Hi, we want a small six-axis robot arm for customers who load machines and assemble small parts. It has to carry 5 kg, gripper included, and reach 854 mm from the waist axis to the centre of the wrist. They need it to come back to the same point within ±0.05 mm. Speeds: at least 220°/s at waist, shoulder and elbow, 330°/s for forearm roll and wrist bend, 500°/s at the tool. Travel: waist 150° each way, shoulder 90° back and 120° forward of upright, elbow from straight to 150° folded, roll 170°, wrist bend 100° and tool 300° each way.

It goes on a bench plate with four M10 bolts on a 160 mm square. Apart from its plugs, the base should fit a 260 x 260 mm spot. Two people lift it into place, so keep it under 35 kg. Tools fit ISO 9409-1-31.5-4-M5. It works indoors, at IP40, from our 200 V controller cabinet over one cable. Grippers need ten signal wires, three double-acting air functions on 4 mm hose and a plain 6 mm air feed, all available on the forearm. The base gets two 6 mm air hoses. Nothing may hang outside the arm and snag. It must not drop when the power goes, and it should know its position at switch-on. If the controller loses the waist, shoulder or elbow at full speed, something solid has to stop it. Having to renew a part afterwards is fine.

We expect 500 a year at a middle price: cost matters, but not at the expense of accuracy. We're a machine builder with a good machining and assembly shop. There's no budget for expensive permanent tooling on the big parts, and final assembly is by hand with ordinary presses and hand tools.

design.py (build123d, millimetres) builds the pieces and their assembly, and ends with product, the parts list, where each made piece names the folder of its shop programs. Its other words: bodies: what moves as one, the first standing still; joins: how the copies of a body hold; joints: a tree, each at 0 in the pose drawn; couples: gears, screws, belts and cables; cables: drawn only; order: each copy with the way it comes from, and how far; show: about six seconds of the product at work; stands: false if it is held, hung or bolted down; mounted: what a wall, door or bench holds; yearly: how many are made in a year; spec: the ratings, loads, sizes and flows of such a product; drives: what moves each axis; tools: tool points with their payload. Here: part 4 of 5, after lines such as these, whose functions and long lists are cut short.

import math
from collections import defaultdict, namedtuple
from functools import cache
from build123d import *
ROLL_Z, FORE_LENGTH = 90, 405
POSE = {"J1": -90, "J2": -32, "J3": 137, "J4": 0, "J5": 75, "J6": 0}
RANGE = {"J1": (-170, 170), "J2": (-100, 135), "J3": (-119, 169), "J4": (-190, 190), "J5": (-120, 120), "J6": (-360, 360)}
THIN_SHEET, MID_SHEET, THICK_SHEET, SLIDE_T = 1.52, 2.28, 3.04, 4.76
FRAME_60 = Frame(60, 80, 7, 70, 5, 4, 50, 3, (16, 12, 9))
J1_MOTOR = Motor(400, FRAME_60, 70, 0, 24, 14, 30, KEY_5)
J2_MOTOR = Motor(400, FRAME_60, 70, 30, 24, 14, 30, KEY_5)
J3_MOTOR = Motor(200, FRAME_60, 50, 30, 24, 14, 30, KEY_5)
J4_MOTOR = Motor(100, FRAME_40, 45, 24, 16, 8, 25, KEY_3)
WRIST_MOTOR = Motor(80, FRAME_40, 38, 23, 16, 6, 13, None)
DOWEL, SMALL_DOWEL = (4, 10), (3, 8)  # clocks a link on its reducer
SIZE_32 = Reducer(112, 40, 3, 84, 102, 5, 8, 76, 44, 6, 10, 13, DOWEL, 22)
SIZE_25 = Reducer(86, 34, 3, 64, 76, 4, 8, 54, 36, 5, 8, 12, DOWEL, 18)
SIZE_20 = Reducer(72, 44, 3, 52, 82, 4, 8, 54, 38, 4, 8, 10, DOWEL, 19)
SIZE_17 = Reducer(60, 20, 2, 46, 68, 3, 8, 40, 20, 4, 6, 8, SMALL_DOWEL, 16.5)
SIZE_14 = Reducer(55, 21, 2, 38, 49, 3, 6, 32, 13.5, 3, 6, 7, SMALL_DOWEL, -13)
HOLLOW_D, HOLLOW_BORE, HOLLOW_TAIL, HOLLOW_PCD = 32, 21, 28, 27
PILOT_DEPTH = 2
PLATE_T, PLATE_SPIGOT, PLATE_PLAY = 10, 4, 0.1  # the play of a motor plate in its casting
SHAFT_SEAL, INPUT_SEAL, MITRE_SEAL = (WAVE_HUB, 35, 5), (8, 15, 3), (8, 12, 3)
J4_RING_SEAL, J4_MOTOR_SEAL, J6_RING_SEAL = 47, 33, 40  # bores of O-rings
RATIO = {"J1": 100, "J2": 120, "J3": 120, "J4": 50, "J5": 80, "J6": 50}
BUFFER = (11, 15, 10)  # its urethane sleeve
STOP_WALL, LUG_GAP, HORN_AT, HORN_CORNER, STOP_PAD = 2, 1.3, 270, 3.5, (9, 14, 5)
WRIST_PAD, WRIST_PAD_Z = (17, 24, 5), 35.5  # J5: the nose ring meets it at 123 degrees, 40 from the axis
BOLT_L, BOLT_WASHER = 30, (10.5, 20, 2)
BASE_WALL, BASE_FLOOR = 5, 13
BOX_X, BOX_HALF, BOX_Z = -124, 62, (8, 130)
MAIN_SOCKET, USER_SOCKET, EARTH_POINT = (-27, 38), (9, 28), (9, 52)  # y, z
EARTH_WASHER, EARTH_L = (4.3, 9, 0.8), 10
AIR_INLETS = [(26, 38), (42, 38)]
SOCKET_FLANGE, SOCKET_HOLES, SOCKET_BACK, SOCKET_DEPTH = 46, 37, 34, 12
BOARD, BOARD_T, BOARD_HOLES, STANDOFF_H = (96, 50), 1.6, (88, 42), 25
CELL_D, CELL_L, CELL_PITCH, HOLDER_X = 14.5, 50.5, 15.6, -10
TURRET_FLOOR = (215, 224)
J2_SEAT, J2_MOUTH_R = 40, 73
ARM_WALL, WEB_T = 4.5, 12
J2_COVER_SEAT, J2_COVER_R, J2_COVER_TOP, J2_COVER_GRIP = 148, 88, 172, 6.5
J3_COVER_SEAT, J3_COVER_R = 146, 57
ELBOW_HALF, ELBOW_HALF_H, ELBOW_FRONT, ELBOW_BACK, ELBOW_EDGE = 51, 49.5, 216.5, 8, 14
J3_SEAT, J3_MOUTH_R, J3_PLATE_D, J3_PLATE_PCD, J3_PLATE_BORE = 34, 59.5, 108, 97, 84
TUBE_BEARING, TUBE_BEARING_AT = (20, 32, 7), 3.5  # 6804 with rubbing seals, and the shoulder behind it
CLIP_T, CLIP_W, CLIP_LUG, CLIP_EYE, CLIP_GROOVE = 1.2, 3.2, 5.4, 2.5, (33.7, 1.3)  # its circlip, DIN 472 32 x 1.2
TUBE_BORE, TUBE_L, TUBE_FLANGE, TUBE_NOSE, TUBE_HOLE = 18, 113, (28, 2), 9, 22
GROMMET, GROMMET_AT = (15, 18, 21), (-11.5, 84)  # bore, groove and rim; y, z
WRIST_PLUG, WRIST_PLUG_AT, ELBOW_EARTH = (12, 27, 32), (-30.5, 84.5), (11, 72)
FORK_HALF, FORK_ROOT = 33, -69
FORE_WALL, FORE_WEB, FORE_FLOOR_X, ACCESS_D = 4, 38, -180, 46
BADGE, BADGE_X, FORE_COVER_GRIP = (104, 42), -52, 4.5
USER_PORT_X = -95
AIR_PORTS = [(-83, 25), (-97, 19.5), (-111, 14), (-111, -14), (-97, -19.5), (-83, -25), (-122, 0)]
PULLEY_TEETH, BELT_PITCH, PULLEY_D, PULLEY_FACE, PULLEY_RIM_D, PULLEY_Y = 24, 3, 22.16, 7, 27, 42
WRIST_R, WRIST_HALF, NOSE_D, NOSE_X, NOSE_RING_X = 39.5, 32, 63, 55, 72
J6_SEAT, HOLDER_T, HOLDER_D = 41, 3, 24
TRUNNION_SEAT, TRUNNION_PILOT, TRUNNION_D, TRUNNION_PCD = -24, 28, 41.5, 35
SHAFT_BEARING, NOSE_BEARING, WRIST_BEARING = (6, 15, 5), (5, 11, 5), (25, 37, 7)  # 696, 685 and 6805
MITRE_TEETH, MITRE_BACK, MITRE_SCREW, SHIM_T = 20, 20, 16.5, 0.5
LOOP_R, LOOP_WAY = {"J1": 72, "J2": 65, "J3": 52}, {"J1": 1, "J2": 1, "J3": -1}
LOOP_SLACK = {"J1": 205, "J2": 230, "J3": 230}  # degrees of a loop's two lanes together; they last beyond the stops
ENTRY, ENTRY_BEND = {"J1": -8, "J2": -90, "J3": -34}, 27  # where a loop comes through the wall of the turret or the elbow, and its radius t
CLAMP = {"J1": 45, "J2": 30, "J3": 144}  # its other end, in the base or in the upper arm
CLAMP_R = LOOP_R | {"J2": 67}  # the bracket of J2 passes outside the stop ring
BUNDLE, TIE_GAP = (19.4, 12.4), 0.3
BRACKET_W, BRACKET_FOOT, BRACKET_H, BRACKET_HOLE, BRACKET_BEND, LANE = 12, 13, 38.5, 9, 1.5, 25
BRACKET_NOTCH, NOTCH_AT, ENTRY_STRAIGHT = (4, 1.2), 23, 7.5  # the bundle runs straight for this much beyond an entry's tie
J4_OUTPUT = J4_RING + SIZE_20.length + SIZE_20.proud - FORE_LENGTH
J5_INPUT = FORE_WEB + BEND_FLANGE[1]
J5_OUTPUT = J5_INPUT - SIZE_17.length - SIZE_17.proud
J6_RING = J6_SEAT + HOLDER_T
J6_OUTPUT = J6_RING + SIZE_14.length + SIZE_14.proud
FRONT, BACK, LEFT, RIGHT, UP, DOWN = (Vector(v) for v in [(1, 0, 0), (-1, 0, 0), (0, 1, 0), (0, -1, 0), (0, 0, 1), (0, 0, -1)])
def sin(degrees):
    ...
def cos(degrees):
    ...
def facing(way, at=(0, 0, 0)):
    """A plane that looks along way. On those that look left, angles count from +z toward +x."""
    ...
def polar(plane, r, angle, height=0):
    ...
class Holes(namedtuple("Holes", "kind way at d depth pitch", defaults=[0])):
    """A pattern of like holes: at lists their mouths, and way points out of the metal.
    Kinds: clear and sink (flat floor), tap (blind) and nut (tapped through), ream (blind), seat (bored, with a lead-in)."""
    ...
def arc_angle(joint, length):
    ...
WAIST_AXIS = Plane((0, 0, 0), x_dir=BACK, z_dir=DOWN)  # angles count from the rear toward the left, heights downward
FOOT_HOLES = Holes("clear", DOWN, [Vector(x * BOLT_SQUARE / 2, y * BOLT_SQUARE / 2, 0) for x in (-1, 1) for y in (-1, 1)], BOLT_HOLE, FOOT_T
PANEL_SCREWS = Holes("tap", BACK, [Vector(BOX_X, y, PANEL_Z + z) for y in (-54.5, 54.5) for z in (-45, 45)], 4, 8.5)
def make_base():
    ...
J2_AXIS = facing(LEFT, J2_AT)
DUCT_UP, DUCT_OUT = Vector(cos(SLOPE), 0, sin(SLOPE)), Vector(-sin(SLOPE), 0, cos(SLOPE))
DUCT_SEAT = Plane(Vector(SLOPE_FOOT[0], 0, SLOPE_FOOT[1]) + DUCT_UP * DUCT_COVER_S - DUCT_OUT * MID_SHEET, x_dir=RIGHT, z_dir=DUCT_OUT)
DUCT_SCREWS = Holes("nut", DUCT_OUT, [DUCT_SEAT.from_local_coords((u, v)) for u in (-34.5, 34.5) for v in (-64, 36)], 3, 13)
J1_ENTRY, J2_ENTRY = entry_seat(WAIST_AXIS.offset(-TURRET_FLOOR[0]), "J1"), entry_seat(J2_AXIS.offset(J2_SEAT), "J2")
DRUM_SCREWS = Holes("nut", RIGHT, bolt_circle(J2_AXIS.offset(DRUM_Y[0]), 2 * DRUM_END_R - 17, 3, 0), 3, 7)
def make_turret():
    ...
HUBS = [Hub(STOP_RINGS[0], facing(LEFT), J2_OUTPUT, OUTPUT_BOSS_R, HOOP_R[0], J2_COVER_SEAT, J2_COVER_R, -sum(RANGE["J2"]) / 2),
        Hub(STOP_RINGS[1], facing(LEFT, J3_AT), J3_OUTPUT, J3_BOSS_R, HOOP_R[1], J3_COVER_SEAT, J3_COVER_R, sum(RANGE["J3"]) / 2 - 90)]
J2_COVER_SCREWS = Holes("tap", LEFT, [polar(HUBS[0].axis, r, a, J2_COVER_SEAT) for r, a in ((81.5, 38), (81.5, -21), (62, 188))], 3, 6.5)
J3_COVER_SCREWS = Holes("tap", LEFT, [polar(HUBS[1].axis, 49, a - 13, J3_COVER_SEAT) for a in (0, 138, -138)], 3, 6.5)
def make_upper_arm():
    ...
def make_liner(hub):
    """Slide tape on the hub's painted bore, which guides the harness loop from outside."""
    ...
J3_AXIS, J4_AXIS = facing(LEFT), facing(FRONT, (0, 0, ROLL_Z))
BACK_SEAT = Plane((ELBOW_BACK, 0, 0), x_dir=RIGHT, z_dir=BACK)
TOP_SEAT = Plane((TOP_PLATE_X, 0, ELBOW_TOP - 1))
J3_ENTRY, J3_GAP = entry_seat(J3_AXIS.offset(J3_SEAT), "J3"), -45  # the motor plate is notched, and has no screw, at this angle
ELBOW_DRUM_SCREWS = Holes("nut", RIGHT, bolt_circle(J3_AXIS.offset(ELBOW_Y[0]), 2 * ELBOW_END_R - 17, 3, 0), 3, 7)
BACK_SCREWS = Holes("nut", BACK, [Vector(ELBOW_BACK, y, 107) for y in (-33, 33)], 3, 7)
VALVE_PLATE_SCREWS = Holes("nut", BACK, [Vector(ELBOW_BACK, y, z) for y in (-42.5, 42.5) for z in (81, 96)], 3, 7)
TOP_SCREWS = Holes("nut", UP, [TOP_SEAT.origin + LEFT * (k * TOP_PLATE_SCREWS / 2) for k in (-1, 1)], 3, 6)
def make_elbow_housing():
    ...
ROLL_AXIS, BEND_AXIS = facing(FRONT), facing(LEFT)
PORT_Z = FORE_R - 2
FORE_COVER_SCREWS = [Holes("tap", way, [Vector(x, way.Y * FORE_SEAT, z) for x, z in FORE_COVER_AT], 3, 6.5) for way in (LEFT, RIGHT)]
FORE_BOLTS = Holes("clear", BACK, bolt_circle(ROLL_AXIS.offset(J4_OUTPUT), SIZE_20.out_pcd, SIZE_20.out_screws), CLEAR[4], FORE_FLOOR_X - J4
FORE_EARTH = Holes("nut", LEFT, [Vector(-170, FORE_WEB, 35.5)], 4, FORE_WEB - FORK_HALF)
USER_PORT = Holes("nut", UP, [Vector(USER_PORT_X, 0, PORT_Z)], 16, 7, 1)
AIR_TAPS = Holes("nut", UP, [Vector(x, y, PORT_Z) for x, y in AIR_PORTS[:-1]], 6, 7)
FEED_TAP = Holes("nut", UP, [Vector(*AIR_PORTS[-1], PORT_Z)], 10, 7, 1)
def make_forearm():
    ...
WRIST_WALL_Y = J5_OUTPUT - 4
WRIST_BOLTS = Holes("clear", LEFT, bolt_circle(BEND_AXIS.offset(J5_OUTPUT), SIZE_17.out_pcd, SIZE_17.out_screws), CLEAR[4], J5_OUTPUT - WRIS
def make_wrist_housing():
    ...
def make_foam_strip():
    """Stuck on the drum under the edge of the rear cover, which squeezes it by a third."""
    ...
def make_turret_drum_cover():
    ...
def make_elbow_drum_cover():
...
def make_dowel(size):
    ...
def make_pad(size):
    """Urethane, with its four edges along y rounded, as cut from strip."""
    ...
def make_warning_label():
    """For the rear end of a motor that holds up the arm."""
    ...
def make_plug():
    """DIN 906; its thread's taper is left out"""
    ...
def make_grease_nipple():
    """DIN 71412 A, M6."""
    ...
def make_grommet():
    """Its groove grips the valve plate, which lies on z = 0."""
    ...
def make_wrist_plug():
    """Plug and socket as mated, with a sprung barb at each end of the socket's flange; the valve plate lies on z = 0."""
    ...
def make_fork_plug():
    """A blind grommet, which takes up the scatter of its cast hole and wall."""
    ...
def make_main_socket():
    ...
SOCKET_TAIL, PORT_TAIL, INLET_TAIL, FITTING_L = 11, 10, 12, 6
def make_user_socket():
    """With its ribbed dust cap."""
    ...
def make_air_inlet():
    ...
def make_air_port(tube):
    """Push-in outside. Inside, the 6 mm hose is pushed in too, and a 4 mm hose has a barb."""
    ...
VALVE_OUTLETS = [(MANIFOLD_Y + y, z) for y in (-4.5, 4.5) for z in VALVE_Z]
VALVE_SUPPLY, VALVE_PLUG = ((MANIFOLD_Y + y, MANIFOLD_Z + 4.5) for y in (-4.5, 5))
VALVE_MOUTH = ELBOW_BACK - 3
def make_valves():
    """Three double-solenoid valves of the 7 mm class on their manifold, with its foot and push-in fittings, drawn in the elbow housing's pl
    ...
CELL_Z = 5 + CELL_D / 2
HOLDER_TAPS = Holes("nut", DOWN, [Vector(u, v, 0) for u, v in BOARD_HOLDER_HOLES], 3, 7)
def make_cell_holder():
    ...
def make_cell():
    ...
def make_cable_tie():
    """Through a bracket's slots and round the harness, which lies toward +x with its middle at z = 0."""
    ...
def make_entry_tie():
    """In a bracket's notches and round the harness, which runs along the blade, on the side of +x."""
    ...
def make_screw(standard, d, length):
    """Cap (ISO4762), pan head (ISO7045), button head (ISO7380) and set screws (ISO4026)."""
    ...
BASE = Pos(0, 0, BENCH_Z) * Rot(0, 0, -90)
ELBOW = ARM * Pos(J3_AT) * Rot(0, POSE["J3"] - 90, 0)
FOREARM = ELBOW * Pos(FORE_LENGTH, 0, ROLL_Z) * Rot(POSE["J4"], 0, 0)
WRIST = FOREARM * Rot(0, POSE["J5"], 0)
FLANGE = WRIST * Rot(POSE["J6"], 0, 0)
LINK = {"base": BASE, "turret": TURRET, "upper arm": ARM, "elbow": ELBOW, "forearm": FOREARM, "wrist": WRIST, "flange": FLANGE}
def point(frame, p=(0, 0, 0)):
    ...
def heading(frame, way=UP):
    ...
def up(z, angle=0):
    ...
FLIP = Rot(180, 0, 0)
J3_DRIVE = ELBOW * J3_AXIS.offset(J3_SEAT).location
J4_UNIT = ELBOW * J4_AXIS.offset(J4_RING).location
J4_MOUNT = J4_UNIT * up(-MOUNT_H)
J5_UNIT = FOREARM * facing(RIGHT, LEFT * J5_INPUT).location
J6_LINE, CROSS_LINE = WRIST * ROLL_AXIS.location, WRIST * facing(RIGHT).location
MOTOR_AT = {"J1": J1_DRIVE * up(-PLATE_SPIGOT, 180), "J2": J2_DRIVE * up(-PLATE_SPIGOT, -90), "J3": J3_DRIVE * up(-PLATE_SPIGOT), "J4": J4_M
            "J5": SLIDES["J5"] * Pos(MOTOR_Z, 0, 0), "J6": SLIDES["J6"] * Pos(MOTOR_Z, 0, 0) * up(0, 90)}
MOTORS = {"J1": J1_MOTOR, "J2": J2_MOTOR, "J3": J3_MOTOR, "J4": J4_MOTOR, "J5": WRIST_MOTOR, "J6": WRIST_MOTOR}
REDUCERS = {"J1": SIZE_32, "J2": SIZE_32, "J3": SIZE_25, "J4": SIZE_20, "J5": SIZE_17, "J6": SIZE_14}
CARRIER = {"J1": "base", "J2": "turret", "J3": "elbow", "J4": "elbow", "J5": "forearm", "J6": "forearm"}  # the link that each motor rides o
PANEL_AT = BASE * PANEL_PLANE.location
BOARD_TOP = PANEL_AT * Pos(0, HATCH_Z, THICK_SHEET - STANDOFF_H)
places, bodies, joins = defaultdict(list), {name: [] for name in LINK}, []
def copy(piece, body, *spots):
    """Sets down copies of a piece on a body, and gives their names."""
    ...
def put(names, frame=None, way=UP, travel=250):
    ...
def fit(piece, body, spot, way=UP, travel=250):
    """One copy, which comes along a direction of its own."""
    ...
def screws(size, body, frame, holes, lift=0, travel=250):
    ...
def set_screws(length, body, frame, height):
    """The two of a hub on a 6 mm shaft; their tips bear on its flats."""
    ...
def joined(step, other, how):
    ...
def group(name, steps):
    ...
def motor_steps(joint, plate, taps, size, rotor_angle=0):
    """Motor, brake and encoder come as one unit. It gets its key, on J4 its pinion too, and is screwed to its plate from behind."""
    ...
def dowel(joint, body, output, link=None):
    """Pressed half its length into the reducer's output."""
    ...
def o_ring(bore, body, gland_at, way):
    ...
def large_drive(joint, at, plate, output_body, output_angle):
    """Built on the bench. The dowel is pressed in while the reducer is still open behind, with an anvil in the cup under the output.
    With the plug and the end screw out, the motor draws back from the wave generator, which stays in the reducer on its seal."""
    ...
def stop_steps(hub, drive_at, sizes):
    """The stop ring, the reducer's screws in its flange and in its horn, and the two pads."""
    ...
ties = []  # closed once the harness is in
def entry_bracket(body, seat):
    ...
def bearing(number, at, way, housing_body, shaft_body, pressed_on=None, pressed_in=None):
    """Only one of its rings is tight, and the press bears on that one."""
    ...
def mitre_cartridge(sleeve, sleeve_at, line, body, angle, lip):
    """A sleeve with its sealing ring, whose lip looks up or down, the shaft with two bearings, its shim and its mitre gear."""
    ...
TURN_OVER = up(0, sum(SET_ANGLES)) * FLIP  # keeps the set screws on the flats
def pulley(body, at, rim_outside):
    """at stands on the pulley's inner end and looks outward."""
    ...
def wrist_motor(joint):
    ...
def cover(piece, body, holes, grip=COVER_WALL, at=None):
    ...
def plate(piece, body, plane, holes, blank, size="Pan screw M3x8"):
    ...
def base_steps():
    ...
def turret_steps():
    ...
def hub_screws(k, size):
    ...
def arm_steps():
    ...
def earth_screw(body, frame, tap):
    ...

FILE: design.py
def elbow_steps():
    gear_at, plate_at = J4_UNIT * up(PILOT_DEPTH - HOLLOW_TAIL) * FLIP, ELBOW * BACK_SEAT.location
    nipple, vent = (J4_MOUNT * place for place in MOUNT_GREASE_TAPS.places())
    unit = copy("J4 reducer", "elbow", J4_UNIT) + copy("J4 output", "forearm", J4_UNIT) + copy("J4 wave generator", "J4 input", J4_UNIT)
    roll = [put(unit), fit("J4 gear", "J4 input", gear_at, UP, 60), screws("Screw M3x25", "J4 input", gear_at, GEAR_HOLES, 0, 60),
            o_ring(J4_RING_SEAL, "elbow", J4_UNIT * up(PILOT_DEPTH), DOWN)]
    case = [put(copy("J4 motor mount", "elbow", J4_MOUNT)), bearing(6804, J4_MOUNT * up(TUBE_BEARING_AT), UP, "elbow", "forearm", pressed_in="J4 motor mount-1"),
            joined(fit("Circlip", "elbow", J4_MOUNT * up(CLIP_AT + CLIP_GROOVE[1] - CLIP_T), UP, 60), "J4 motor mount-1", "snap"),
            fit("Grease nipple", "elbow", nipple, UP, 40), fit("Set screw M6x6", "elbow", vent, UP, 40), o_ring(J4_MOTOR_SEAL, "elbow", MOTOR_AT["J4"], DOWN),
            *motor_steps("J4", J4_MOUNT, MOUNT_MOTOR_TAPS, "Screw M4x12", 90)]
    valves = [put(copy("Valve plate", "elbow", plate_at)), put(copy("Valves", "elbow", ELBOW), ELBOW, FRONT, 60), screws("Screw M3x8", "elbow", ELBOW, VALVE_SCREWS, MID_SHEET),
              joined(fit("Grommet", "elbow", plate_at * Pos(-GROMMET_AT[0], GROMMET_AT[1], 0), UP, 40), "Valve plate-1", "snap"),
              *earth_screw("elbow", plate_at, ELBOW_EARTH_TAP), fit("Earth nut", "elbow", plate_at * Pos(-ELBOW_EARTH[0], ELBOW_EARTH[1], 0) * FLIP, UP, 40)]
    bend = [*large_drive("J3", J3_DRIVE, "J3 motor plate", "upper arm", 90 - POSE["J3"]), *stop_steps(HUBS[1], J3_DRIVE, ["Screw M4x50"])]
    housing = [put(copy("Elbow housing", "elbow", ELBOW)), put(["@J4 unit"], J4_UNIT), screws("Screw M4x16", "elbow", J4_UNIT, ring_holes(SIZE_20)),
               {"put": ["@J4 motor unit"], "path": [list(heading(ELBOW, move)) for move in (BACK * 60, DOWN * 6, BACK * 220)]},
               screws("Screw M5x55", "elbow", J4_MOUNT, MOUNT_SINKS, -MOUNT_SINKS.depth),
               {"put": ["@valve unit"], "path": [list(heading(ELBOW, move)) for move in (RIGHT * 11, BACK * 200)]}, screws("Screw M3x8", "elbow", ELBOW, VALVE_PLATE_SCREWS, MID_SHEET),
               joined(fit("Wrist plug", "elbow", plate_at * Pos(-WRIST_PLUG_AT[0], WRIST_PLUG_AT[1], 0), UP, 60), "Valve plate-1", "snap"),
               *entry_bracket("elbow", J3_ENTRY), put(["@J3 drive"], J3_DRIVE), screws("Screw M4x16", "elbow", J3_DRIVE, J3_PLATE_SINKS, -J3_PLATE_SINKS.depth)]
    return [group("J4 unit", roll), group("J4 motor unit", case), group("valve unit", valves), group("J3 drive", bend), group("elbow", housing),
            put(["@elbow"], ELBOW, RIGHT), hub_screws(1, "Screw M5x20")]

def bend_steps():
    """The J5 reducer. Its input shaft gets seal, bearings, cover and pulley on the bench."""
    wave, output, hub = copy("J5 wave generator", "J5 input", J5_UNIT), J5_UNIT * up(0, -POSE["J5"]), J5_UNIT * up(J5_INPUT - PULLEY_Y)
    spindle = [put(wave), joined(fit("Input seal", "forearm", J5_UNIT * up(INPUT_SEAL_AT), DOWN, 60), "J5 input cover-1", "press"),
               bearing(696, J5_UNIT * up(INPUT_BEARING_AT), DOWN, "forearm", "J5 input", wave[0]), bearing(685, J5_UNIT * up(chamber(SIZE_17)[1]), UP, "wrist", "J5 input", wave[0]),
               fit("J5 input cover", "forearm", J5_UNIT, DOWN, 60), fit("Shim", "J5 input", hub, DOWN, 60), *pulley("J5 input", hub * TURN_OVER, True)]
    unit = [put(copy("J5 reducer", "forearm", J5_UNIT) + copy("J5 output", "wrist", output)), dowel("J5", "wrist", output), o_ring(SIZE_17.bore, "forearm", J5_UNIT, DOWN)]
    return [group("J5 unit", unit), put(["@J5 unit"], J5_UNIT, DOWN), group("J5 input unit", spindle), put(["@J5 input unit"], J5_UNIT, DOWN),
            screws("Screw M3x10", "forearm", J5_UNIT, INPUT_COVER_HOLES), screws("Screw M4x10", "wrist", WRIST, WRIST_BOLTS._replace(way=RIGHT), J5_OUTPUT - WRIST_WALL_Y)]


def wrist_steps():
    trunnion_at, cap_at, ring_at = CROSS_LINE * up(-TRUNNION_SEAT), FOREARM * facing(RIGHT, RIGHT * FORE_WEB).location, J6_LINE * up(J6_RING)
    output, flange_at = (FLANGE * ROLL_AXIS.offset(x).location for x in (J6_RING, J6_OUTPUT))
    nose = [*mitre_cartridge("Bearing holder", J6_LINE * up(J6_SEAT), J6_LINE, "J6 input", 0, UP), fit("J6 wave generator", "J6 input", ring_at, UP, 60),
            *set_screws(4, "J6 input", ring_at, CAM_TAPS[0].at[0].Z)]
    unit = [put(copy("J6 reducer", "wrist", ring_at) + copy("J6 output", "flange", output)), dowel("J6", "flange", output), o_ring(J6_RING_SEAL, "wrist", ring_at, DOWN)]
    return [put(copy("Wrist housing", "wrist", WRIST), FOREARM, FRONT), *bend_steps(),
            group("trunnion unit", mitre_cartridge("Trunnion", trunnion_at, CROSS_LINE, "J6 cross shaft", 180 / MITRE_TEETH, DOWN)), put(["@trunnion unit"], CROSS_LINE),
            screws("Screw M3x10", "wrist", trunnion_at, TRUNNION_HOLES), bearing(6805, cap_at * up(CAP_LOW), UP, "forearm", "wrist", "Trunnion-1"),
            fit("Bearing cap", "forearm", cap_at), screws("Screw M3x8", "forearm", cap_at, CAP_HOLES),
            group("J6 input unit", nose), put(["@J6 input unit"], J6_LINE), group("J6 unit", unit), put(["@J6 unit"], J6_LINE),
            fit("Nose ring", "wrist", J6_LINE * up(NOSE_X)), screws("Screw M3x35", "wrist", J6_LINE * up(NOSE_X), RING_SINKS, -RING_SINKS.depth),
            fit("Tool flange", "flange", flange_at), screws("Screw M3x10", "flange", flange_at, FLANGE_HOLES),
            *pulley("J6 cross shaft", CROSS_LINE * up(PULLEY_Y, 180 / MITRE_TEETH), True)]


def forearm_steps():
    root = FOREARM * ROLL_AXIS.offset(FORK_ROOT).location
    link = [put(copy("Forearm", "forearm", FOREARM)), dowel("J4", "forearm", J4_UNIT, "Forearm-1"),
            joined(fit("Cable tube", "forearm", FOREARM * ROLL_AXIS.offset(J4_OUTPUT).location, DOWN), "Forearm-1", "press")]
    return [group("forearm", link), put(["@forearm"], FOREARM, FRONT),
            screws("Screw M4x16", "forearm", FOREARM, FORE_BOLTS._replace(way=FRONT), FORE_FLOOR_X - J4_OUTPUT),
            joined(fit("Fork plug", "forearm", root), "Forearm-1", "snap"),
            joined(put(copy("Wrist buffer", "forearm", *(root * Pos(k * WRIST_PAD_Z, 0, 0) for k in (-1, 1))), root), "Forearm-1", "glue"),
            *earth_screw("forearm", FOREARM, FORE_EARTH), screws("User socket", "forearm", FOREARM, USER_PORT, 0, 60),
            screws("Air port 4", "forearm", FOREARM, AIR_TAPS, 0, 60), screws("Air port 6", "forearm", FOREARM, FEED_TAP, 0, 60)]


def panel_steps():
    face = PANEL_AT * up(THICK_SHEET)
    cells = [BOARD_TOP * Plane((HOLDER_X, v, CELL_Z), z_dir=FRONT).location for _, v in CELL_PLUGS]
    under = BOARD_TOP * up(-BOARD_T)
    board = [put(copy("Battery board", "base", under)), fit("Cell holder", "base", BOARD_TOP, UP, 40), screws("Pan screw M3x8", "base", BOARD_TOP, HOLDER_TAPS, BOARD_T, 40)]
    panel = [put(copy("Rear panel", "base", PANEL_AT)), joined(put(copy("Standoff", "base", *(PANEL_AT * p * FLIP for p in STANDOFFS.places())), PANEL_AT, UP, 40), "Rear panel-1", "press"),
             fit("Main socket", "base", face * Pos(-MAIN_SOCKET[0], MAIN_SOCKET[1], 0), UP, 40), screws("Screw M3x6", "base", PANEL_AT, SOCKET_SCREWS, 3, 40),
             screws("User socket", "base", PANEL_AT, USER_TAP, 0, 40), screws("Air inlet", "base", PANEL_AT, INLET_TAPS, 0, 40),
             *earth_screw("base", PANEL_AT, EARTH_TAP), fit("Earth nut", "base", PANEL_AT * Pos(-EARTH_POINT[0], EARTH_POINT[1], 0) * FLIP, UP, 40),
             put(["@board unit"], PANEL_AT, DOWN, 60), screws("Pan screw M3x6", "base", under, Holes("nut", DOWN, [Vector(u, v, 0) for u, v in grid(BOARD_HOLES)], 3, 0), 0, 40)]
    return [group("board unit", board), group("panel unit", panel), put(["@panel unit"], PANEL_AT, UP, 80), screws("Button screw M4x10", "base", BASE, PANEL_SCREWS, THICK_SHEET, 40),
            joined(put(copy("Cell", "base", *cells), PANEL_AT, UP, 60), "Cell holder-1", "snap"),
            fit("Battery cover", "base", face, UP, 40), screws("Pan screw M3x6", "base", PANEL_AT, HATCH_SCREWS, THIN_SHEET, 40)]


# Cap screws are of class 12.9. They and the set screws go in with thread locker, the gears with grease and the plugs with sealant; none of these is drawn
# Each length of the harness is laid in its link before the next link goes on, and has no step of its own
# Its ties are closed afterwards: through the base's rear opening, the turret's duct, the windows under the arm's covers and the elbow's rear opening.
order = [
    *base_steps(),
    *turret_steps(),
    *arm_steps(),
    *elbow_steps(),
    *forearm_steps(),
    *wrist_steps(),
    *wrist_motor("J5"),
    *wrist_motor("J6"),
    *ties,
    *panel_steps(),
    *plate("Duct cover", "turret", DUCT_SEAT, DUCT_SCREWS, DUCT_PLATE),
    *plate("Port plate", "elbow", TOP_SEAT, TOP_SCREWS, PORT_PLATE, "Pan screw M3x6"),
    *(joined(fit("Warning label", CARRIER[joint], MOTOR_AT[joint] * up(-motor_length(MOTORS[joint]), angle) * FLIP, UP, 60), f"{joint} encoder-1", "glue")
      for joint, angle in (("J2", 180), ("J3", 90))),
    *cover("Turret drum cover", "turret", DRUM_SCREWS),
    *cover("J2 cover", "upper arm", J2_COVER_SCREWS, J2_COVER_GRIP),
    *cover("J3 cover", "upper arm", J3_COVER_SCREWS),
    *cover("Elbow drum cover", "elbow", ELBOW_DRUM_SCREWS),
    joined(put(copy("Foam strip", "elbow", ELBOW), ELBOW, (BACK + UP).normalized(), 60), "Elbow housing-1", "glue"),
    *cover("Elbow back cover", "elbow", BACK_SCREWS),
    *cover("Forearm cover", "forearm", FORE_COVER_SCREWS[0], FORE_COVER_GRIP),
    *cover("Forearm cover", "forearm", FORE_COVER_SCREWS[1], FORE_COVER_GRIP, FLIP),
]


# ================================================================ the harness
# A station is a place on the way of the flat bundle: its link, its middle, its heading and its wide side.
Station = namedtuple("Station", "body at way wide")


def on_loop(body, plane, joint, angle, height, along, axial, sense, radii=LOOP_R):
    """A station on a joint's loop, heading along the circle and along the axis; sense says which of its edges leads."""
    tangent = polar(plane, 1, angle + 90) - plane.origin
    return Station(body, polar(plane, radii[joint], angle, height), tangent * along + plane.z_dir * axial, (plane.z_dir * along - tangent * axial) * sense)


def lane(body, plane, joint, angles, height, sense):
    start, end = angles
    steps = math.ceil(abs(end - start) / 45)
    return [on_loop(body, plane, joint, start + (end - start) * k / steps, height, math.copysign(1, end - start), 0, sense) for k in range(steps + 1)]


def rolling_bend(body, plane, joint, angle, heights, toward, sense):
    """The half turn from one lane to the other, which rolls round at half the joint's speed."""
    r = (heights[1] - heights[0]) / 2
    return [on_loop(body, plane, joint, angle + toward * arc_angle(joint, abs(r) * sin(a)), heights[0] + r * (1 - cos(a)), toward * cos(a), math.copysign(sin(a), r), sense)
            for a in (45, 90, 135)]


def station(body, at, way, wide):
    way = Vector(way).normalized()
    return Station(body, Vector(at), way, (Vector(wide) - way * way.dot(Vector(wide))).normalized())


def lane_start(joint):
    return ENTRY[joint] + LOOP_WAY[joint] * arc_angle(joint, BUNDLE[0] / 2 + TIE_GAP + ENTRY_BEND)


def entry(body, plane, joint, seat, height, sense):
    """From the tie of a loop's entry round a quarter turn into its lane, at this height; sense is -1 where the harness runs the other way."""
    way, blade = LOOP_WAY[joint], [seat.from_local_coords((BRACKET_HOLE + TIE_GAP + BUNDLE[0] / 2, 0, THIN_SHEET - z)) for z in (NOTCH_AT + ENTRY_STRAIGHT, NOTCH_AT)]
    turning = on_loop(body, plane, joint, lane_start(joint) - way * arc_angle(joint, ENTRY_BEND * sin(45)), height - ENTRY_BEND * (1 - cos(45)), sense * way * cos(45), sense * sin(45), -1)
    return [*(station(body, p, seat.z_dir * sense, seat.x_dir * sense * way) for p in blade), turning][::sense]


J1_LANES = (-BASE_FLOOR - LANE, ENTRY_BEND - TURRET_FLOOR[0])
J2_LANES = (J2_SEAT + BUNDLE[0] / 2 + 0.8, J2_COVER_SEAT + THIN_SHEET - LANE)
J3_LANES = (J3_SEAT + PLATE_T + BUNDLE[0] / 2 + 0.8, J3_COVER_SEAT + THIN_SHEET - LANE)
J1_BEND = (CLAMP["J1"] + lane_start("J1") - POSE["J1"] + LOOP_SLACK["J1"]) / 2
J2_BEND = (CLAMP["J2"] + lane_start("J2") + POSE["J2"] + LOOP_SLACK["J2"]) / 2
J3_BEND = (CLAMP["J3"] + lane_start("J3") - POSE["J3"] - 270 - LOOP_SLACK["J3"]) / 2
SOCKET_REAR = Vector(BOX_X + SOCKET_DEPTH, *MAIN_SOCKET)

FROM_SOCKET = [station("base", SOCKET_REAR, FRONT, UP), station("base", (-78, 2, 34), (0.2, 1, -0.1), UP), on_loop("base", WAIST_AXIS, "J1", 30, J1_LANES[0], 1, 0, -1)]
TO_DUCT = [*lane("base", WAIST_AXIS, "J1", (CLAMP["J1"], J1_BEND), J1_LANES[0], -1), *rolling_bend("base", WAIST_AXIS, "J1", J1_BEND, J1_LANES, 1, -1),
           *lane("turret", WAIST_AXIS, "J1", (J1_BEND + POSE["J1"], lane_start("J1")), J1_LANES[1], -1), *entry("turret", WAIST_AXIS, "J1", J1_ENTRY, J1_LANES[1], -1),
           station("turret", (-59, 0, 274), DUCT_UP, RIGHT)]
TO_ARM = [station("turret", (-12, -21, 320), (0.68, 0.1, 0.73), (-0.2, -1, 0.3)), *entry("turret", J2_AXIS, "J2", J2_ENTRY, J2_LANES[0], 1),
          *lane("turret", J2_AXIS, "J2", (lane_start("J2"), J2_BEND), J2_LANES[0], -1), *rolling_bend("turret", J2_AXIS, "J2", J2_BEND, J2_LANES, 1, -1),
          *lane("upper arm", HUBS[0].axis, "J2", (J2_BEND - POSE["J2"], CLAMP["J2"]), J2_LANES[1], -1)[:-1],
          on_loop("upper arm", HUBS[0].axis, "J2", CLAMP["J2"], J2_LANES[1], -1, 0, -1, CLAMP_R)]
UP_THE_ARM = [on_loop("upper arm", HUBS[0].axis, "J2", CLAMP["J2"] - 6, J2_LANES[1], -1, 0, -1, CLAMP_R), station("upper arm", (9, J2_LANES[1], 85), UP, LEFT),
              station("upper arm", (3, J3_LANES[1], 291), UP, LEFT), on_loop("upper arm", HUBS[1].axis, "J3", CLAMP["J3"] + 8, J3_LANES[1], -1, 0, -1)]
ROUND_J3 = [*lane("upper arm", HUBS[1].axis, "J3", (CLAMP["J3"], J3_BEND + POSE["J3"] + 270), J3_LANES[1], -1), *rolling_bend("elbow", J3_AXIS, "J3", J3_BEND, J3_LANES[::-1], -1, -1),
            *lane("elbow", J3_AXIS, "J3", (J3_BEND, lane_start("J3")), J3_LANES[0], -1), *entry("elbow", J3_AXIS, "J3", J3_ENTRY, J3_LANES[0], -1)]


def spot(body, at, way):
    return [body, [round(v, 2) for v in point(LINK[body], at)], [round(v, 3) for v in heading(LINK[body], Vector(way).normalized())]]


def strand(slot, stations):
    """The way of one lead; its slot counts along the bundle's wide side and across it."""
    return [spot(s.body, s.at + s.wide * slot[0] + s.wide.cross(s.way) * slot[1], s.way) for s in stations]


def around(x, y, z, angle, r):
    """The angle counts from the top toward the left."""
    return x, y + r * sin(angle), z + r * cos(angle)


def in_tube(angle, r=7.1):
    """Through the hollow roll joint. Nothing holds the lines between the valve plate and the tube's nose, so they twist over all that length."""
    return [spot("elbow", around(J4_OUTPUT + FORE_LENGTH - TUBE_L - 3, 0, ROLL_Z, angle, r), FRONT), spot("forearm", around(J4_OUTPUT + TUBE_NOSE - 2, 0, 0, angle, r), FRONT)]


def in_grommet(angle, r=5.2):
    return [spot("elbow", around(x, *GROMMET_AT, angle, r), FRONT) for x in (VALVE_MOUTH - 2, 30)]


def to_plug(joint, lead, sideways=None):
    """The last point of a motor's lead: head-on, or into the side of its plug."""
    at, size, end = MOTOR_AT[joint], MOTORS[joint].frame.plug, motor_plugs(MOTORS[joint])[lead]
    if sideways:
        end -= FRONT * size[2] / 2 + Vector(sideways.X, sideways.Y * size[0], sideways.Z * size[1]) / 2
    into = LINK[CARRIER[joint]].inverse() * at
    return spot(CARRIER[joint], point(into, end), heading(into, sideways or BACK))


def to_port(x, y, z, run):
    return [spot("forearm", (x - run, y, z), FRONT), spot("forearm", (x, y, PORT_Z - PORT_TAIL), UP)]


def from_panel(y, z, tail):
    return spot("base", (BOX_X - THICK_SHEET + tail, y, z), FRONT)


def on_board(at, way):
    into = BASE.inverse() * BOARD_TOP
    return spot("base", point(into, at), heading(into, way))


def to_bracket_screw(hub, way):
    """An earth lead's way from a tie in the arm, about and up through the window, to the bracket's screw; way is -1 where it starts there."""
    points = [((9, 14, -WEB_T - 2), (-0.05, 0, 1)), ((8, 12, -1), (-0.15, -0.5, 0.8)), ((3.3, 2.3, THIN_SHEET + 1.6), (-0.6, -1, -0.1))]
    beam = -LOOP_WAY[hub.joint]
    return [spot("upper arm", hub.clamp.from_local_coords((x, beam * y, z)), (hub.clamp.from_local_coords((u, beam * v, w)) - hub.clamp.origin) * way) for (x, y, z), (u, v, w) in points[::way]]


def cable(d, finish, *through):
    return {"d": d, "finish": finish, "through": list(through)}


POWER, SIGNAL, USER, AIR, EARTH = "orange rubber", "green rubber", "grey rubber", "blue plastic", "yellow rubber"
POLES = {-1: "red rubber", 1: "black rubber"}  # by the side of its plug on which a battery lead ends
TO_J2 = FROM_SOCKET + TO_DUCT
TO_J3 = TO_J2 + TO_ARM + UP_THE_ARM + ROUND_J3
# Each line's slot in the bundle. The thickest lie outermost in the rolling bends of J2 and J3, on 6.8 diameters (the air hoses at J3) to 13.
SLOT = {"air 1": (6.7, 3.1), "air 2": (6.7, -3.1), "J2 power": (1.7, -4.1), "J3 power": (1.7, 0), "J4 power": (1.7, 4.1), "J2 encoder": (-1.8, -4.65), "J3 encoder": (-1.8, -1.55),
        "J4 encoder": (-1.8, 1.55), "valves": (-1.8, 4.65), "J5 power": (-5, -4.6), "user": (-5, -1.25), "J6 power": (-5, 2.1), "J5 encoder": (-5, 4.9), "J6 encoder": (-8, -1.3), "earth": (-8, 1.3)}
WRIST_PINS = {"J5 power": -9, "J6 power": -4.5, "J6 encoder": 0, "J5 encoder": 4, "user": 8.5}  # heights in the wrist plug


def at_wrist_plug(lead, end):
    return spot("elbow", (ELBOW_BACK + end * WRIST_PLUG[2] / 2, WRIST_PLUG_AT[0], WRIST_PLUG_AT[1] + WRIST_PINS[lead]), FRONT)


def to_wrist_plug(lead, stations=TO_J3):
    z = WRIST_PINS[lead]
    return [*strand(SLOT[lead], stations), spot("elbow", (-31 - 0.5 * z, -19 - 0.3 * z, 60), (0, -0.45, 1)), at_wrist_plug(lead, -1)]


def valve_line(outlet, place, angle, port):
    """Turns about behind the valve plate, and takes its place in the grommet and its angle in the tube."""
    start, end = Vector(VALVE_MOUTH, *outlet), Vector(around(VALVE_MOUTH, *GROMMET_AT, place, 5.2))
    turning = spot("elbow", (start + end) / 2 + BACK * ((end - start).length / 2 + 2), end - start)
    return [spot("elbow", start, BACK), turning, *in_grommet(place), *in_tube(angle, 6.8), spot("forearm", (-142, port[1], 21), FRONT), *to_port(*port, 21, 14.5)]


# Supply rails, all from the controller's cabinet, which fuses each of them, through the main socket:
#   motor power   six servo amplifiers, 200 V three-phase; peaks of 8.5 A (J1, J2), 5.2 A (J3), 2.9 A (J4) and 2.4 A (J5, J6); the stop circuit cuts it
#   brakes        24 V, 0.3 A each for J2 to J6, from the controller's brake relays; they close when it is off
#   encoders      5 V, 0.15 A each, with a serial pair to each amplifier
#   valves        24 V, 0.02 A a coil, from six outputs of the controller
# The backup rail, 3.6 V and 0.2 mA, comes from the three cells, through a diode each and a resistor on the battery board, to the encoders' pins of the main socket.
# Each motor has a power lead (three phases and earth, 0.5 mm2 to J4 and 0.2 mm2 beyond, and a thinner pair for its brake) and an encoder lead (supply, backup and signal pairs).
# A lead is a twist of unsheathed thin-wall ETFE cores, 1.3 across at 0.5 mm2, 0.9 at 0.2 and 0.7 for signals, and is one cable here.
# Earth: a lead of 1.5 mm2 links the rear panel, the upper arm, the elbow and the forearm, with 0.03 ohm in all; base and turret are earthed through the cases of their motors.
# The user lead has ten wires from the rear panel to the forearm. Air 1 feeds the valves, whose six lines end on the forearm, as air 2 does; the valves vent into the elbow.
# The motors' plugs, ring terminals, the slide film round the bundle and its binding in the cable tube's nose are left out
cables = [
    cable(4, POWER, spot("base", SOCKET_REAR + (0, -10, 9), FRONT), spot("base", (-80, -24, 72), (0.4, 0.4, 0.8)), to_plug("J1", 0)),
    cable(3, SIGNAL, spot("base", SOCKET_REAR + (0, -10, 4), FRONT), spot("base", (-76, -24, 60), (0.5, 0.6, 0.6)), to_plug("J1", 1)),
    cable(4, POWER, *strand(SLOT["J2 power"], TO_J2), spot("turret", (-10, -14, 312), (0.75, -0.2, 0.6)), to_plug("J2", 0)),
    cable(3, SIGNAL, *strand(SLOT["J2 encoder"], TO_J2), spot("turret", (-4, -10, 304), (0.7, -0.35, 0.55)), spot("turret", (19, -52, 325), (0.1, -0.9, 0.4)), to_plug("J2", 1)),
    cable(4, POWER, *strand(SLOT["J3 power"], TO_J3), spot("elbow", (-24, -11, 34.5), FRONT), to_plug("J3", 0, LEFT)),
    cable(3, SIGNAL, *strand(SLOT["J3 encoder"], TO_J3), spot("elbow", (-22, -30, 45), (0.4, -1, 0.2)), spot("elbow", (-3, -50, 50), (0.3, -1, 0)), to_plug("J3", 1)),
    cable(4, POWER, *strand(SLOT["J4 power"], TO_J3), spot("elbow", (-10, -20, 48), (1, -0.2, 0.2)), spot("elbow", (18, -25, 49), (1, -0.35, 0)), spot("elbow", (54, -40, 55), (1, 0, 0.1)), to_plug("J4", 0)),
    cable(3, SIGNAL, *strand(SLOT["J4 encoder"], TO_J3), spot("elbow", (-10, -19, 53), (1, -0.3, 0.3)), to_plug("J4", 1, UP)),
    *(cable(d, finish, *to_wrist_plug(lead)) for lead, d, finish in (("J5 power", 3, POWER), ("J5 encoder", 2.5, SIGNAL), ("J6 power", 3, POWER), ("J6 encoder", 2.5, SIGNAL))),
    cable(3.5, USER, from_panel(*USER_SOCKET, SOCKET_TAIL), spot("base", (-86, 17, 27), (0.7, 0.6, 0)), *to_wrist_plug("user", TO_J3[2:])),
    cable(3, POWER, at_wrist_plug("J5 power", 1), *in_tube(140), spot("forearm", (-168, 10, 2), (0.6, 0.35, 0.7)), spot("forearm", (-148, 18, 13), FRONT), to_plug("J5", 0, LEFT)),
    cable(2.5, SIGNAL, at_wrist_plug("J5 encoder", 1), *in_tube(212), spot("forearm", (-169, -14, 3), (0.5, -0.65, 0.55)), spot("forearm", (-145, -28, 13), FRONT), to_plug("J5", 1, LEFT)),
    cable(3, POWER, at_wrist_plug("J6 power", 1), *in_tube(188), to_plug("J6", 0)),
    cable(2.5, SIGNAL, at_wrist_plug("J6 encoder", 1), *in_tube(164), to_plug("J6", 1, DOWN)),
    cable(3.5, USER, at_wrist_plug("user", 1), *in_tube(238), spot("forearm", (-168, -6, 5), (0.65, -0.05, 0.75)), spot("forearm", (-148, -6.5, 14), FRONT),
          spot("forearm", (USER_PORT_X - 21, -6, 14), FRONT), spot("forearm", (USER_PORT_X, 0, PORT_Z - SOCKET_TAIL), UP)),
    cable(3, USER, *strand(SLOT["valves"], TO_J3), spot("elbow", (-30, -4, 64), (0.3, 0.7, 0.8)), spot("elbow", (VALVE_MOUTH, *VALVE_PLUG), FRONT)),
    cable(6, AIR, from_panel(*AIR_INLETS[1], INLET_TAIL), *strand(SLOT["air 1"], TO_J3[3:]), spot("elbow", (-40, -13, 58), (0.1, 0.3, 1)), spot("elbow", (VALVE_MOUTH, *VALVE_SUPPLY), FRONT)),
    cable(6, AIR, from_panel(*AIR_INLETS[0], INLET_TAIL), spot("base", (-66, 34, AIR_INLETS[0][1]), (0.75, 0.65, 0)), *strand(SLOT["air 2"], TO_J3[3:]), spot("elbow", (-46, -20, 54), UP),
          *in_grommet(0, 0), *in_tube(0, 0), spot("forearm", (-166, 0, 7), (1, 0, 0.95)), *to_port(*AIR_PORTS[6], 15.5, 21)),
    *(cable(4, AIR, *valve_line(VALVE_OUTLETS[k], place, angle, port))
      for k, place, angle, port in zip((3, 5, 4, 2, 1, 0), (150, 90, 30, -30, -90, -150), (87.5, 52.5, 17.5, -17.5, -52.5, -87.5), AIR_PORTS)),
    *(cable(1.2, colour, on_board((HOLDER_X + CELL_L / 2, v + k, CELL_Z), FRONT), on_board((u, v + k, 4), DOWN)) for u, v in CELL_PLUGS for k, colour in POLES.items()),
    *(cable(1.2, colour, on_board((BOARD_OUTLET[0], BOARD_OUTLET[1] + k, 4), UP), on_board((BOARD_OUTLET[0] - 2 + k, -10, 13), RIGHT), spot("base", (-111, -37 - k, 68), (0.8, 0.1, -0.8)),
            spot("base", (-104.5, -34.5 - k, 58.5), (0, 0.3, -1)), spot("base", SOCKET_REAR + (0, -5 - k, 14), BACK)) for k, colour in POLES.items()),
    cable(2.5, EARTH, from_panel(*EARTH_POINT, EARTH_L - EARTH_WASHER[2]), spot("base", (-100, -6, 54), RIGHT), spot("base", SOCKET_REAR + (0, 5, 14), BACK)),
    cable(2.5, EARTH, *strand(SLOT["earth"], TO_J2 + TO_ARM), *to_bracket_screw(HUBS[0], 1)),
    cable(2.5, EARTH, *to_bracket_screw(HUBS[1], -1), *strand(SLOT["earth"], ROUND_J3), spot("elbow", (-30, -13, 56), (0.3, 0, 1)),
          spot("elbow", (ELBOW_BACK - MID_SHEET - EARTH_WASHER[2] - 4, *ELBOW_EARTH), FRONT)),
    cable(2.5, EARTH, spot("elbow", (ELBOW_BACK + 2, ELBOW_EARTH[0] - 3.5, ELBOW_EARTH[1]), (0.2, -1, 0.5)), spot("elbow", (24, -2, 78.5), FRONT), spot("elbow", (52, -1, 79.5), FRONT), *in_tube(116),
          spot("forearm", (-171, 22, 6), (0, 1, 0.5)), spot("forearm", (-171, 40.5, 24), UP), spot("forearm", FORE_EARTH.at[0] + (0, 2.5, -3.5), UP)),
]


def copies(piece, shape):
    return [place * shape for place in places[piece]]


if __name__ == "__main__":
    assembly = Compound(children=[
        *copies("Base", make_base()),  # Base
        *copies("Turret", make_turret()),  # Turret
        *copies("Upper arm", make_upper_arm()),  # Upper arm
        *copies("Elbow housing", make_elbow_housing()),  # Elbow housing
        *copies("Forearm", make_forearm()),  # Forearm
        *copies("Wrist housing", make_wrist_housing()),  # Wrist housing
        *copies("Turret drum cover", make_turret_drum_cover()),  # Turret drum cover
        *copies("Elbow drum cover", make_elbow_drum_cover()),  # Elbow drum cover
        *copies("J2 cover", make_j2_cover()),  # J2 cover
        *copies("J3 cover", make_j3_cover()),  # J3 cover
        *copies("Elbow back cover", make_elbow_back_cover()),  # Elbow back cover
        *copies("Forearm cover", make_forearm_cover()),  # Forearm cover
        *copies("Rear panel", make_rear_panel()),  # Rear panel
        *copies("Battery cover", make_battery_cover()),  # Battery cover
        *copies("Bottom plate", make_bottom_plate()),  # Bottom plate
        *copies("Duct cover", make_duct_cover()),  # Duct cover
        *copies("Port plate", make_port_plate()),  # Port plate
        *copies("Valve plate", make_valve_plate()),  # Valve plate
        *copies("Sliding plate", make_sliding_plate()),  # Sliding plate
        *copies("Harness bracket", make_harness_bracket()),  # Harness bracket
        *copies("Battery board", make_battery_board()),  # Battery board
        *copies("Large motor plate", make_large_motor_plate()),  # Large motor plate
        *copies("J3 motor plate", make_j3_motor_plate()),  # J3 motor plate
        *copies("Stop pin", make_stop_pin()),  # Stop pin
        *copies("J2 stop ring", make_j2_stop_ring()),  # J2 stop ring
        *copies("J3 stop ring", make_j3_stop_ring()),  # J3 stop ring
        *copies("J4 motor mount", make_j4_motor_mount()),  # J4 motor mount
        *copies("J4 gear", make_j4_gear()),  # J4 gear
        *copies("J4 pinion", make_j4_pinion()),  # J4 pinion
        *copies("Cable tube", make_cable_tube()),  # Cable tube
        *copies("Pulley", make_pulley()),  # Pulley
        *copies("Mitre shaft", make_mitre_shaft()),  # Mitre shaft
        *copies("Trunnion", make_trunnion()),  # Trunnion
        *copies("Bearing holder", make_bearing_holder()),  # Bearing holder
        *copies("Bearing cap", make_bearing_cap()),  # Bearing cap
        *copies("J5 input cover", make_j5_input_cover()),  # J5 input cover
        *copies("Nose ring", make_nose_ring()),  # Nose ring
        *copies("Tool flange", make_tool_flange()),  # Tool flange
        *copies("Turret block", make_turret_block()),  # Turret block
        *copies("J1 motor", make_motor(J1_MOTOR)),  # J1 motor
        *copies("J1 rotor", make_rotor(J1_MOTOR)),  # J1 rotor

        *copies("J1 encoder", make_encoder(J1_MOTOR)),  # J1 encoder
        *copies("J2 motor", make_motor(J2_MOTOR)),  # J2 motor
        *copies("J2 rotor", make_rotor(J2_MOTOR)),  # J2 rotor
        *copies("J2 brake", make_brake(J2_MOTOR)),  # J2 brake
        *copies("J2 encoder", make_encoder(J2_MOTOR)),  # J2 encoder
        *copies("J3 motor", make_motor(J3_MOTOR)),  # J3 motor
        *copies("J3 rotor", make_rotor(J3_MOTOR)),  # J3 rotor
        *copies("J3 brake", make_brake(J3_MOTOR)),  # J3 brake
        *copies("J3 encoder", make_encoder(J3_MOTOR)),  # J3 encoder
        *copies("J4 motor", make_motor(J4_MOTOR)),  # J4 motor
        *copies("J4 rotor", make_rotor(J4_MOTOR)),  # J4 rotor
        *copies("J4 brake", make_brake(J4_MOTOR)),  # J4 brake
        *copies("J4 encoder", make_encoder(J4_MOTOR)),  # J4 encoder
        *copies("Wrist motor", make_motor(WRIST_MOTOR)),  # Wrist motor
        *copies("Wrist rotor", make_rotor(WRIST_MOTOR)),  # Wrist rotor
        *copies("Wrist brake", make_brake(WRIST_MOTOR)),  # Wrist brake
        *copies("Wrist encoder", make_encoder(WRIST_MOTOR)),  # Wrist encoder
        *copies("J1 reducer", make_reducer_ring(SIZE_32, sunk=True)),  # J1 reducer
        *copies("J1 output", make_reducer_output(SIZE_32)),  # J1 output
        *copies("J1 wave generator", make_wave_generator(SIZE_32)),  # J1 wave generator
        *copies("J2 reducer", make_reducer_ring(SIZE_32)),  # J2 reducer
        *copies("J2 output", make_reducer_output(SIZE_32)),  # J2 output
        *copies("J2 wave generator", make_wave_generator(SIZE_32)),  # J2 wave generator
        *copies("J3 reducer", make_reducer_ring(SIZE_25)),  # J3 reducer
        *copies("J3 output", make_reducer_output(SIZE_25)),  # J3 output
        *copies("J3 wave generator", make_wave_generator(SIZE_25)),  # J3 wave generator
        *copies("J4 reducer", make_reducer_ring(SIZE_20)),  # J4 reducer
        *copies("J4 output", make_reducer_output(SIZE_20)),  # J4 output
        *copies("J4 wave generator", make_wave_generator(SIZE_20)),  # J4 wave generator
        *copies("J5 reducer", make_reducer_ring(SIZE_17)),  # J5 reducer
        *copies("J5 output", make_reducer_output(SIZE_17)),  # J5 output
        *copies("J5 wave generator", make_wave_generator(SIZE_17)),  # J5 wave generator
        *copies("J6 reducer", make_reducer_ring(SIZE_14)),  # J6 reducer
        *copies("J6 output", make_reducer_output(SIZE_14)),  # J6 output
        *copies("J6 wave generator", make_wave_generator(SIZE_14)),  # J6 wave generator
        *copies("Mitre gear", make_mitre_gear()),  # Mitre gear
        *copies("J5 belt", make_belt("J5")),  # J5 belt
        *copies("J6 belt", make_belt("J6")),  # J6 belt
        *copies("Bearing 696 outer ring", make_bearing_ring(SHAFT_BEARING, True)),  # Bearing 696 outer ring
        *copies("Bearing 696 inner ring", make_bearing_ring(SHAFT_BEARING, False)),  # Bearing 696 inner ring
        *copies("Bearing 6805 outer ring", make_bearing_ring(WRIST_BEARING, True)),  # Bearing 6805 outer ring
        *copies("Bearing 6805 inner ring", make_bearing_ring(WRIST_BEARING, False)),  # Bearing 6805 inner ring
        *copies("Bearing 685 outer ring", make_bearing_ring(NOSE_BEARING, True)),  # Bearing 685 outer ring
        *copies("Bearing 685 inner ring", make_bearing_ring(NOSE_BEARING, False)),  # Bearing 685 inner ring
        *copies("Bearing 6804 outer ring", make_bearing_ring(TUBE_BEARING, True)),  # Bearing 6804 outer ring
        *copies("Bearing 6804 inner ring", make_bearing_ring(TUBE_BEARING, False)),  # Bearing 6804 inner ring
        *copies("Shaft seal", make_shaft_seal(SHAFT_SEAL)),  # Shaft seal
        *copies("Input seal", make_shaft_seal(INPUT_SEAL)),  # Input seal
        *copies("Mitre seal", make_shaft_seal(MITRE_SEAL)),  # Mitre seal
        *copies("O-ring 84", make_o_ring(SIZE_32.bore)),  # O-ring 84
        *copies("O-ring 64", make_o_ring(SIZE_25.bore)),  # O-ring 64
        *copies("O-ring 47", make_o_ring(J4_RING_SEAL)),  # O-ring 47
        *copies("O-ring 46", make_o_ring(SIZE_17.bore)),  # O-ring 46
        *copies("O-ring 40", make_o_ring(J6_RING_SEAL)),  # O-ring 40
        *copies("O-ring 33", make_o_ring(J4_MOTOR_SEAL)),  # O-ring 33
        *copies("Plug", make_plug()),  # Plug
        *copies("Grease nipple", make_grease_nipple()),  # Grease nipple
        *copies("Key 5", make_key(J1_MOTOR)),  # Key 5
        *copies("Key 3", make_key(J4_MOTOR)),  # Key 3
        *copies("Circlip", make_circlip()),  # Circlip
        *copies("Shim", make_ring(6.1, HUB_D, SHIM_T)),  # Shim
        *copies("Dowel", make_dowel(DOWEL)),  # Dowel
        *copies("Small dowel", make_dowel(SMALL_DOWEL)),  # Small dowel
        *copies("Buffer", make_ring(BUFFER[0] - 0.2, *BUFFER[1:])),  # Buffer
        *copies("Stop pad", make_pad(STOP_PAD)),  # Stop pad
        *copies("Wrist buffer", make_pad(WRIST_PAD)),  # Wrist buffer
        *copies("Warning label", make_warning_label()),  # Warning label
        *copies("J2 liner", make_liner(HUBS[0])),  # J2 liner
        *copies("J3 liner", make_liner(HUBS[1])),  # J3 liner
        *copies("Grommet", make_grommet()),  # Grommet
        *copies("Wrist plug", make_wrist_plug()),  # Wrist plug
        *copies("Fork plug", make_fork_plug()),  # Fork plug
        *copies("Main socket", make_main_socket()),  # Main socket
        *copies("User socket", make_user_socket()),  # User socket
        *copies("Air inlet", make_air_inlet()),  # Air inlet
        *copies("Air port 4", make_air_port(4)),  # Air port 4
        *copies("Air port 6", make_air_port(6)),  # Air port 6
        *copies("Foam strip", make_foam_strip()),  # Foam strip
        *copies("Valves", make_valves()),  # Valves
        *copies("Cell holder", make_cell_holder()),  # Cell holder
        *copies("Cell", make_cell()),  # Cell
        *copies("Cable tie", make_cable_tie()),  # Cable tie
        *copies("Entry tie", make_entry_tie()),  # Entry tie
        *copies("Standoff", make_ring(3, STANDOFFS.d, STANDOFF_H)),  # Standoff
        *copies("Washer M10", make_ring(*BOLT_WASHER)),  # Washer M10
        *copies("Earth screw", make_screw("ISO4762", 4, EARTH_L)),  # Earth screw
        *copies("Earth washer", make_ring(*EARTH_WASHER)),  # Earth washer
        *copies("Earth nut", make_nut()),  # Earth nut
        *copies("Bolt M10x30", make_screw("ISO4762", 10, 30)),  # Bolt M10x30
        *copies("Button screw M3x6", make_screw("ISO7380", 3, 6)),  # Button screw M3x6
        *copies("Button screw M4x10", make_screw("ISO7380", 4, 10)),  # Button screw M4x10
        *copies("Pan screw M3x6", make_screw("ISO7045", 3, 6)),  # Pan screw M3x6
        *copies("Pan screw M3x8", make_screw("ISO7045", 3, 8)),  # Pan screw M3x8
        *copies("Pan screw M3x10", make_screw("ISO7045", 3, 10)),  # Pan screw M3x10
        *copies("Pan screw M3x12", make_screw("ISO7045", 3, 12)),  # Pan screw M3x12
        *copies("Pan screw M4x8", make_screw("ISO7045", 4, 8)),  # Pan screw M4x8
        *copies("Screw M3x6", make_screw("ISO4762", 3, 6)),  # Screw M3x6
        *copies("Screw M3x8", make_screw("ISO4762", 3, 8)),  # Screw M3x8
        *copies("Screw M3x10", make_screw("ISO4762", 3, 10)),  # Screw M3x10
        *copies("Screw M3x12", make_screw("ISO4762", 3, 12)),  # Screw M3x12
        *copies("Screw M3x25", make_screw("ISO4762", 3, 25)),  # Screw M3x25
        *copies("Screw M3x35", make_screw("ISO4762", 3, 35)),  # Screw M3x35
        *copies("Screw M4x10", make_screw("ISO4762", 4, 10)),  # Screw M4x10
        *copies("Screw M4x12", make_screw("ISO4762", 4, 12)),  # Screw M4x12
        *copies("Screw M4x16", make_screw("ISO4762", 4, 16)),  # Screw M4x16
        *copies("Screw M4x50", make_screw("ISO4762", 4, 50)),  # Screw M4x50
        *copies("Screw M5x16", make_screw("ISO4762", 5, 16)),  # Screw M5x16
        *copies("Screw M5x20", make_screw("ISO4762", 5, 20)),  # Screw M5x20
        *copies("Screw M5x55", make_screw("ISO4762", 5, 55)),  # Screw M5x55
        *copies("Screw M5x65", make_screw("ISO4762", 5, 65)),  # Screw M5x65
        *copies("Screw M5x80", make_screw("ISO4762", 5, 80)),  # Screw M5x80
        *copies("Screw M6x20", make_screw("ISO4762", 6, 20)),  # Screw M6x20
        *copies("Set screw M3x4", make_screw("ISO4026", 3, 4)),  # Set screw M3x4
        *copies("Set screw M3x5", make_screw("ISO4026", 3, 5)),  # Set screw M3x5
        *copies("Set screw M3x6", make_screw("ISO4026", 3, 6)),  # Set screw M3x6
        *copies("Set screw M6x6", make_screw("ISO4026", 6, 6)),  # Set screw M6x6
    ])


# ================================================================ the product
PAINT, PLASTIC, URETHANE = "#f3f1e8 paint", "#f3f1e8 plastic", "#c8802a plastic"
STANDARDS = {"Screw": "ISO4762", "Bolt": "ISO4762", "Pan screw": "ISO7045", "Button screw": "ISO7380", "Set screw": "ISO4026"}


def made(name, material, finish, *tapped):
    entry = {"folder": name.lower().replace(" ", "_"), "material": material, "finish": finish}
    return {name: entry | ({"threads": [t for holes in tapped for t in holes.threads()]} if tapped else {})}


def bought(name, sold_as, material, finish, grams, *tapped, **more):
    entry = {"bought": sold_as, "material": material, "finish": finish, "grams": grams, **more}
    return {name: entry | ({"threads": [t for holes in tapped for t in holes.threads()]} if tapped else {})}


def stud(d, length, pitch):
    return [{"male": True, "d": d, "pitch": pitch, "from": [0, 0, 0], "to": [0, 0, -length]}]


def seal(name, size, grams):
    return bought(name, f"radial shaft seal {size[0]} x {size[1]} x {size[2]}", "rubber NBR", "black rubber", grams)


def motor_pieces(name, motor, case, rotor, brake, encoder):
    sold_as = f"AC servomotor 200 V {motor.watts} W, {motor.frame.side} frame, absolute encoder" + (", 24 V brake" if brake else "") + (", keyway and shaft seal" if motor.key else "")
    shaft_end = [END_TAP] if motor.frame == FRAME_60 else []
    parts = [("motor", "steel", "black paint", case), ("rotor", "steel", "steel", rotor, *shaft_end), ("brake", "steel", "dark grey paint", brake), ("encoder", "PBT-GF30", "#8a1c1c plastic", encoder)]
    return {k: v for part, *rest in parts if rest[2] for k, v in bought(f"{name} {part}", sold_as, *rest).items()}


def reducer_pieces(joint, size, ring, output, wave):
    unit = REDUCERS[joint]
    sold_as = f"strain wave reducer size {size}, {RATIO[joint]}:1, with crossed roller bearing and output seal" + (", hollow input shaft on its own bearings" if unit == SIZE_20 else "")
    return (bought(f"{joint} reducer", sold_as, "steel", "blackened steel", ring, *ring_taps(unit)) | bought(f"{joint} output", sold_as, "steel", "steel", output, *output_taps(unit))
            | bought(f"{joint} wave generator", sold_as, "steel", "steel", wave, *{SIZE_20: [HOLLOW_TAPS], SIZE_14: CAM_TAPS}.get(unit, [])))


def hinge(name, on, moves, frame, way=UP):
    joint = {"name": name, "type": "hinge", "on": on, "moves": moves, "at": list(point(frame)), "axis": list(heading(frame, way))}
    return joint | ({"range": [end - POSE[name] for end in RANGE[name]]} if name in RANGE else {})


def drive(joint, rated, peak, speed):
    name, number = {"J5": ("Wrist", 1), "J6": ("Wrist", 2)}.get(joint, (joint, 1))
    return {"joint": joint, "by": [f"{name} motor-{number}", f"{name} rotor-{number}"], "rated": rated, "peak": peak, "speed": speed, "brake": bool(MOTORS[joint].brake)}


def strain_wave(joint, follows, sign=-1):
    return {"follows": follows, "drive": joint, "ratio": sign * RATIO[joint], "between": [f"{joint} wave generator-1", f"{joint} output-1"], "unit": True}


def move(seconds, **angles):
    return {"move": {joint: angle - POSE[joint] for joint, angle in angles.items()}, "seconds": seconds}


FLOOR_BOLTS = [f"Bolt M10x{BOLT_L}-{k + 1}" for k in range(len(FOOT_HOLES.at))]
A356 = "aluminium A356"  # treated to T6 by the foundry, which the name leaves out
BAR, SHEET = "aluminium 6061-T6", "aluminium 5052-H32"
pieces = (
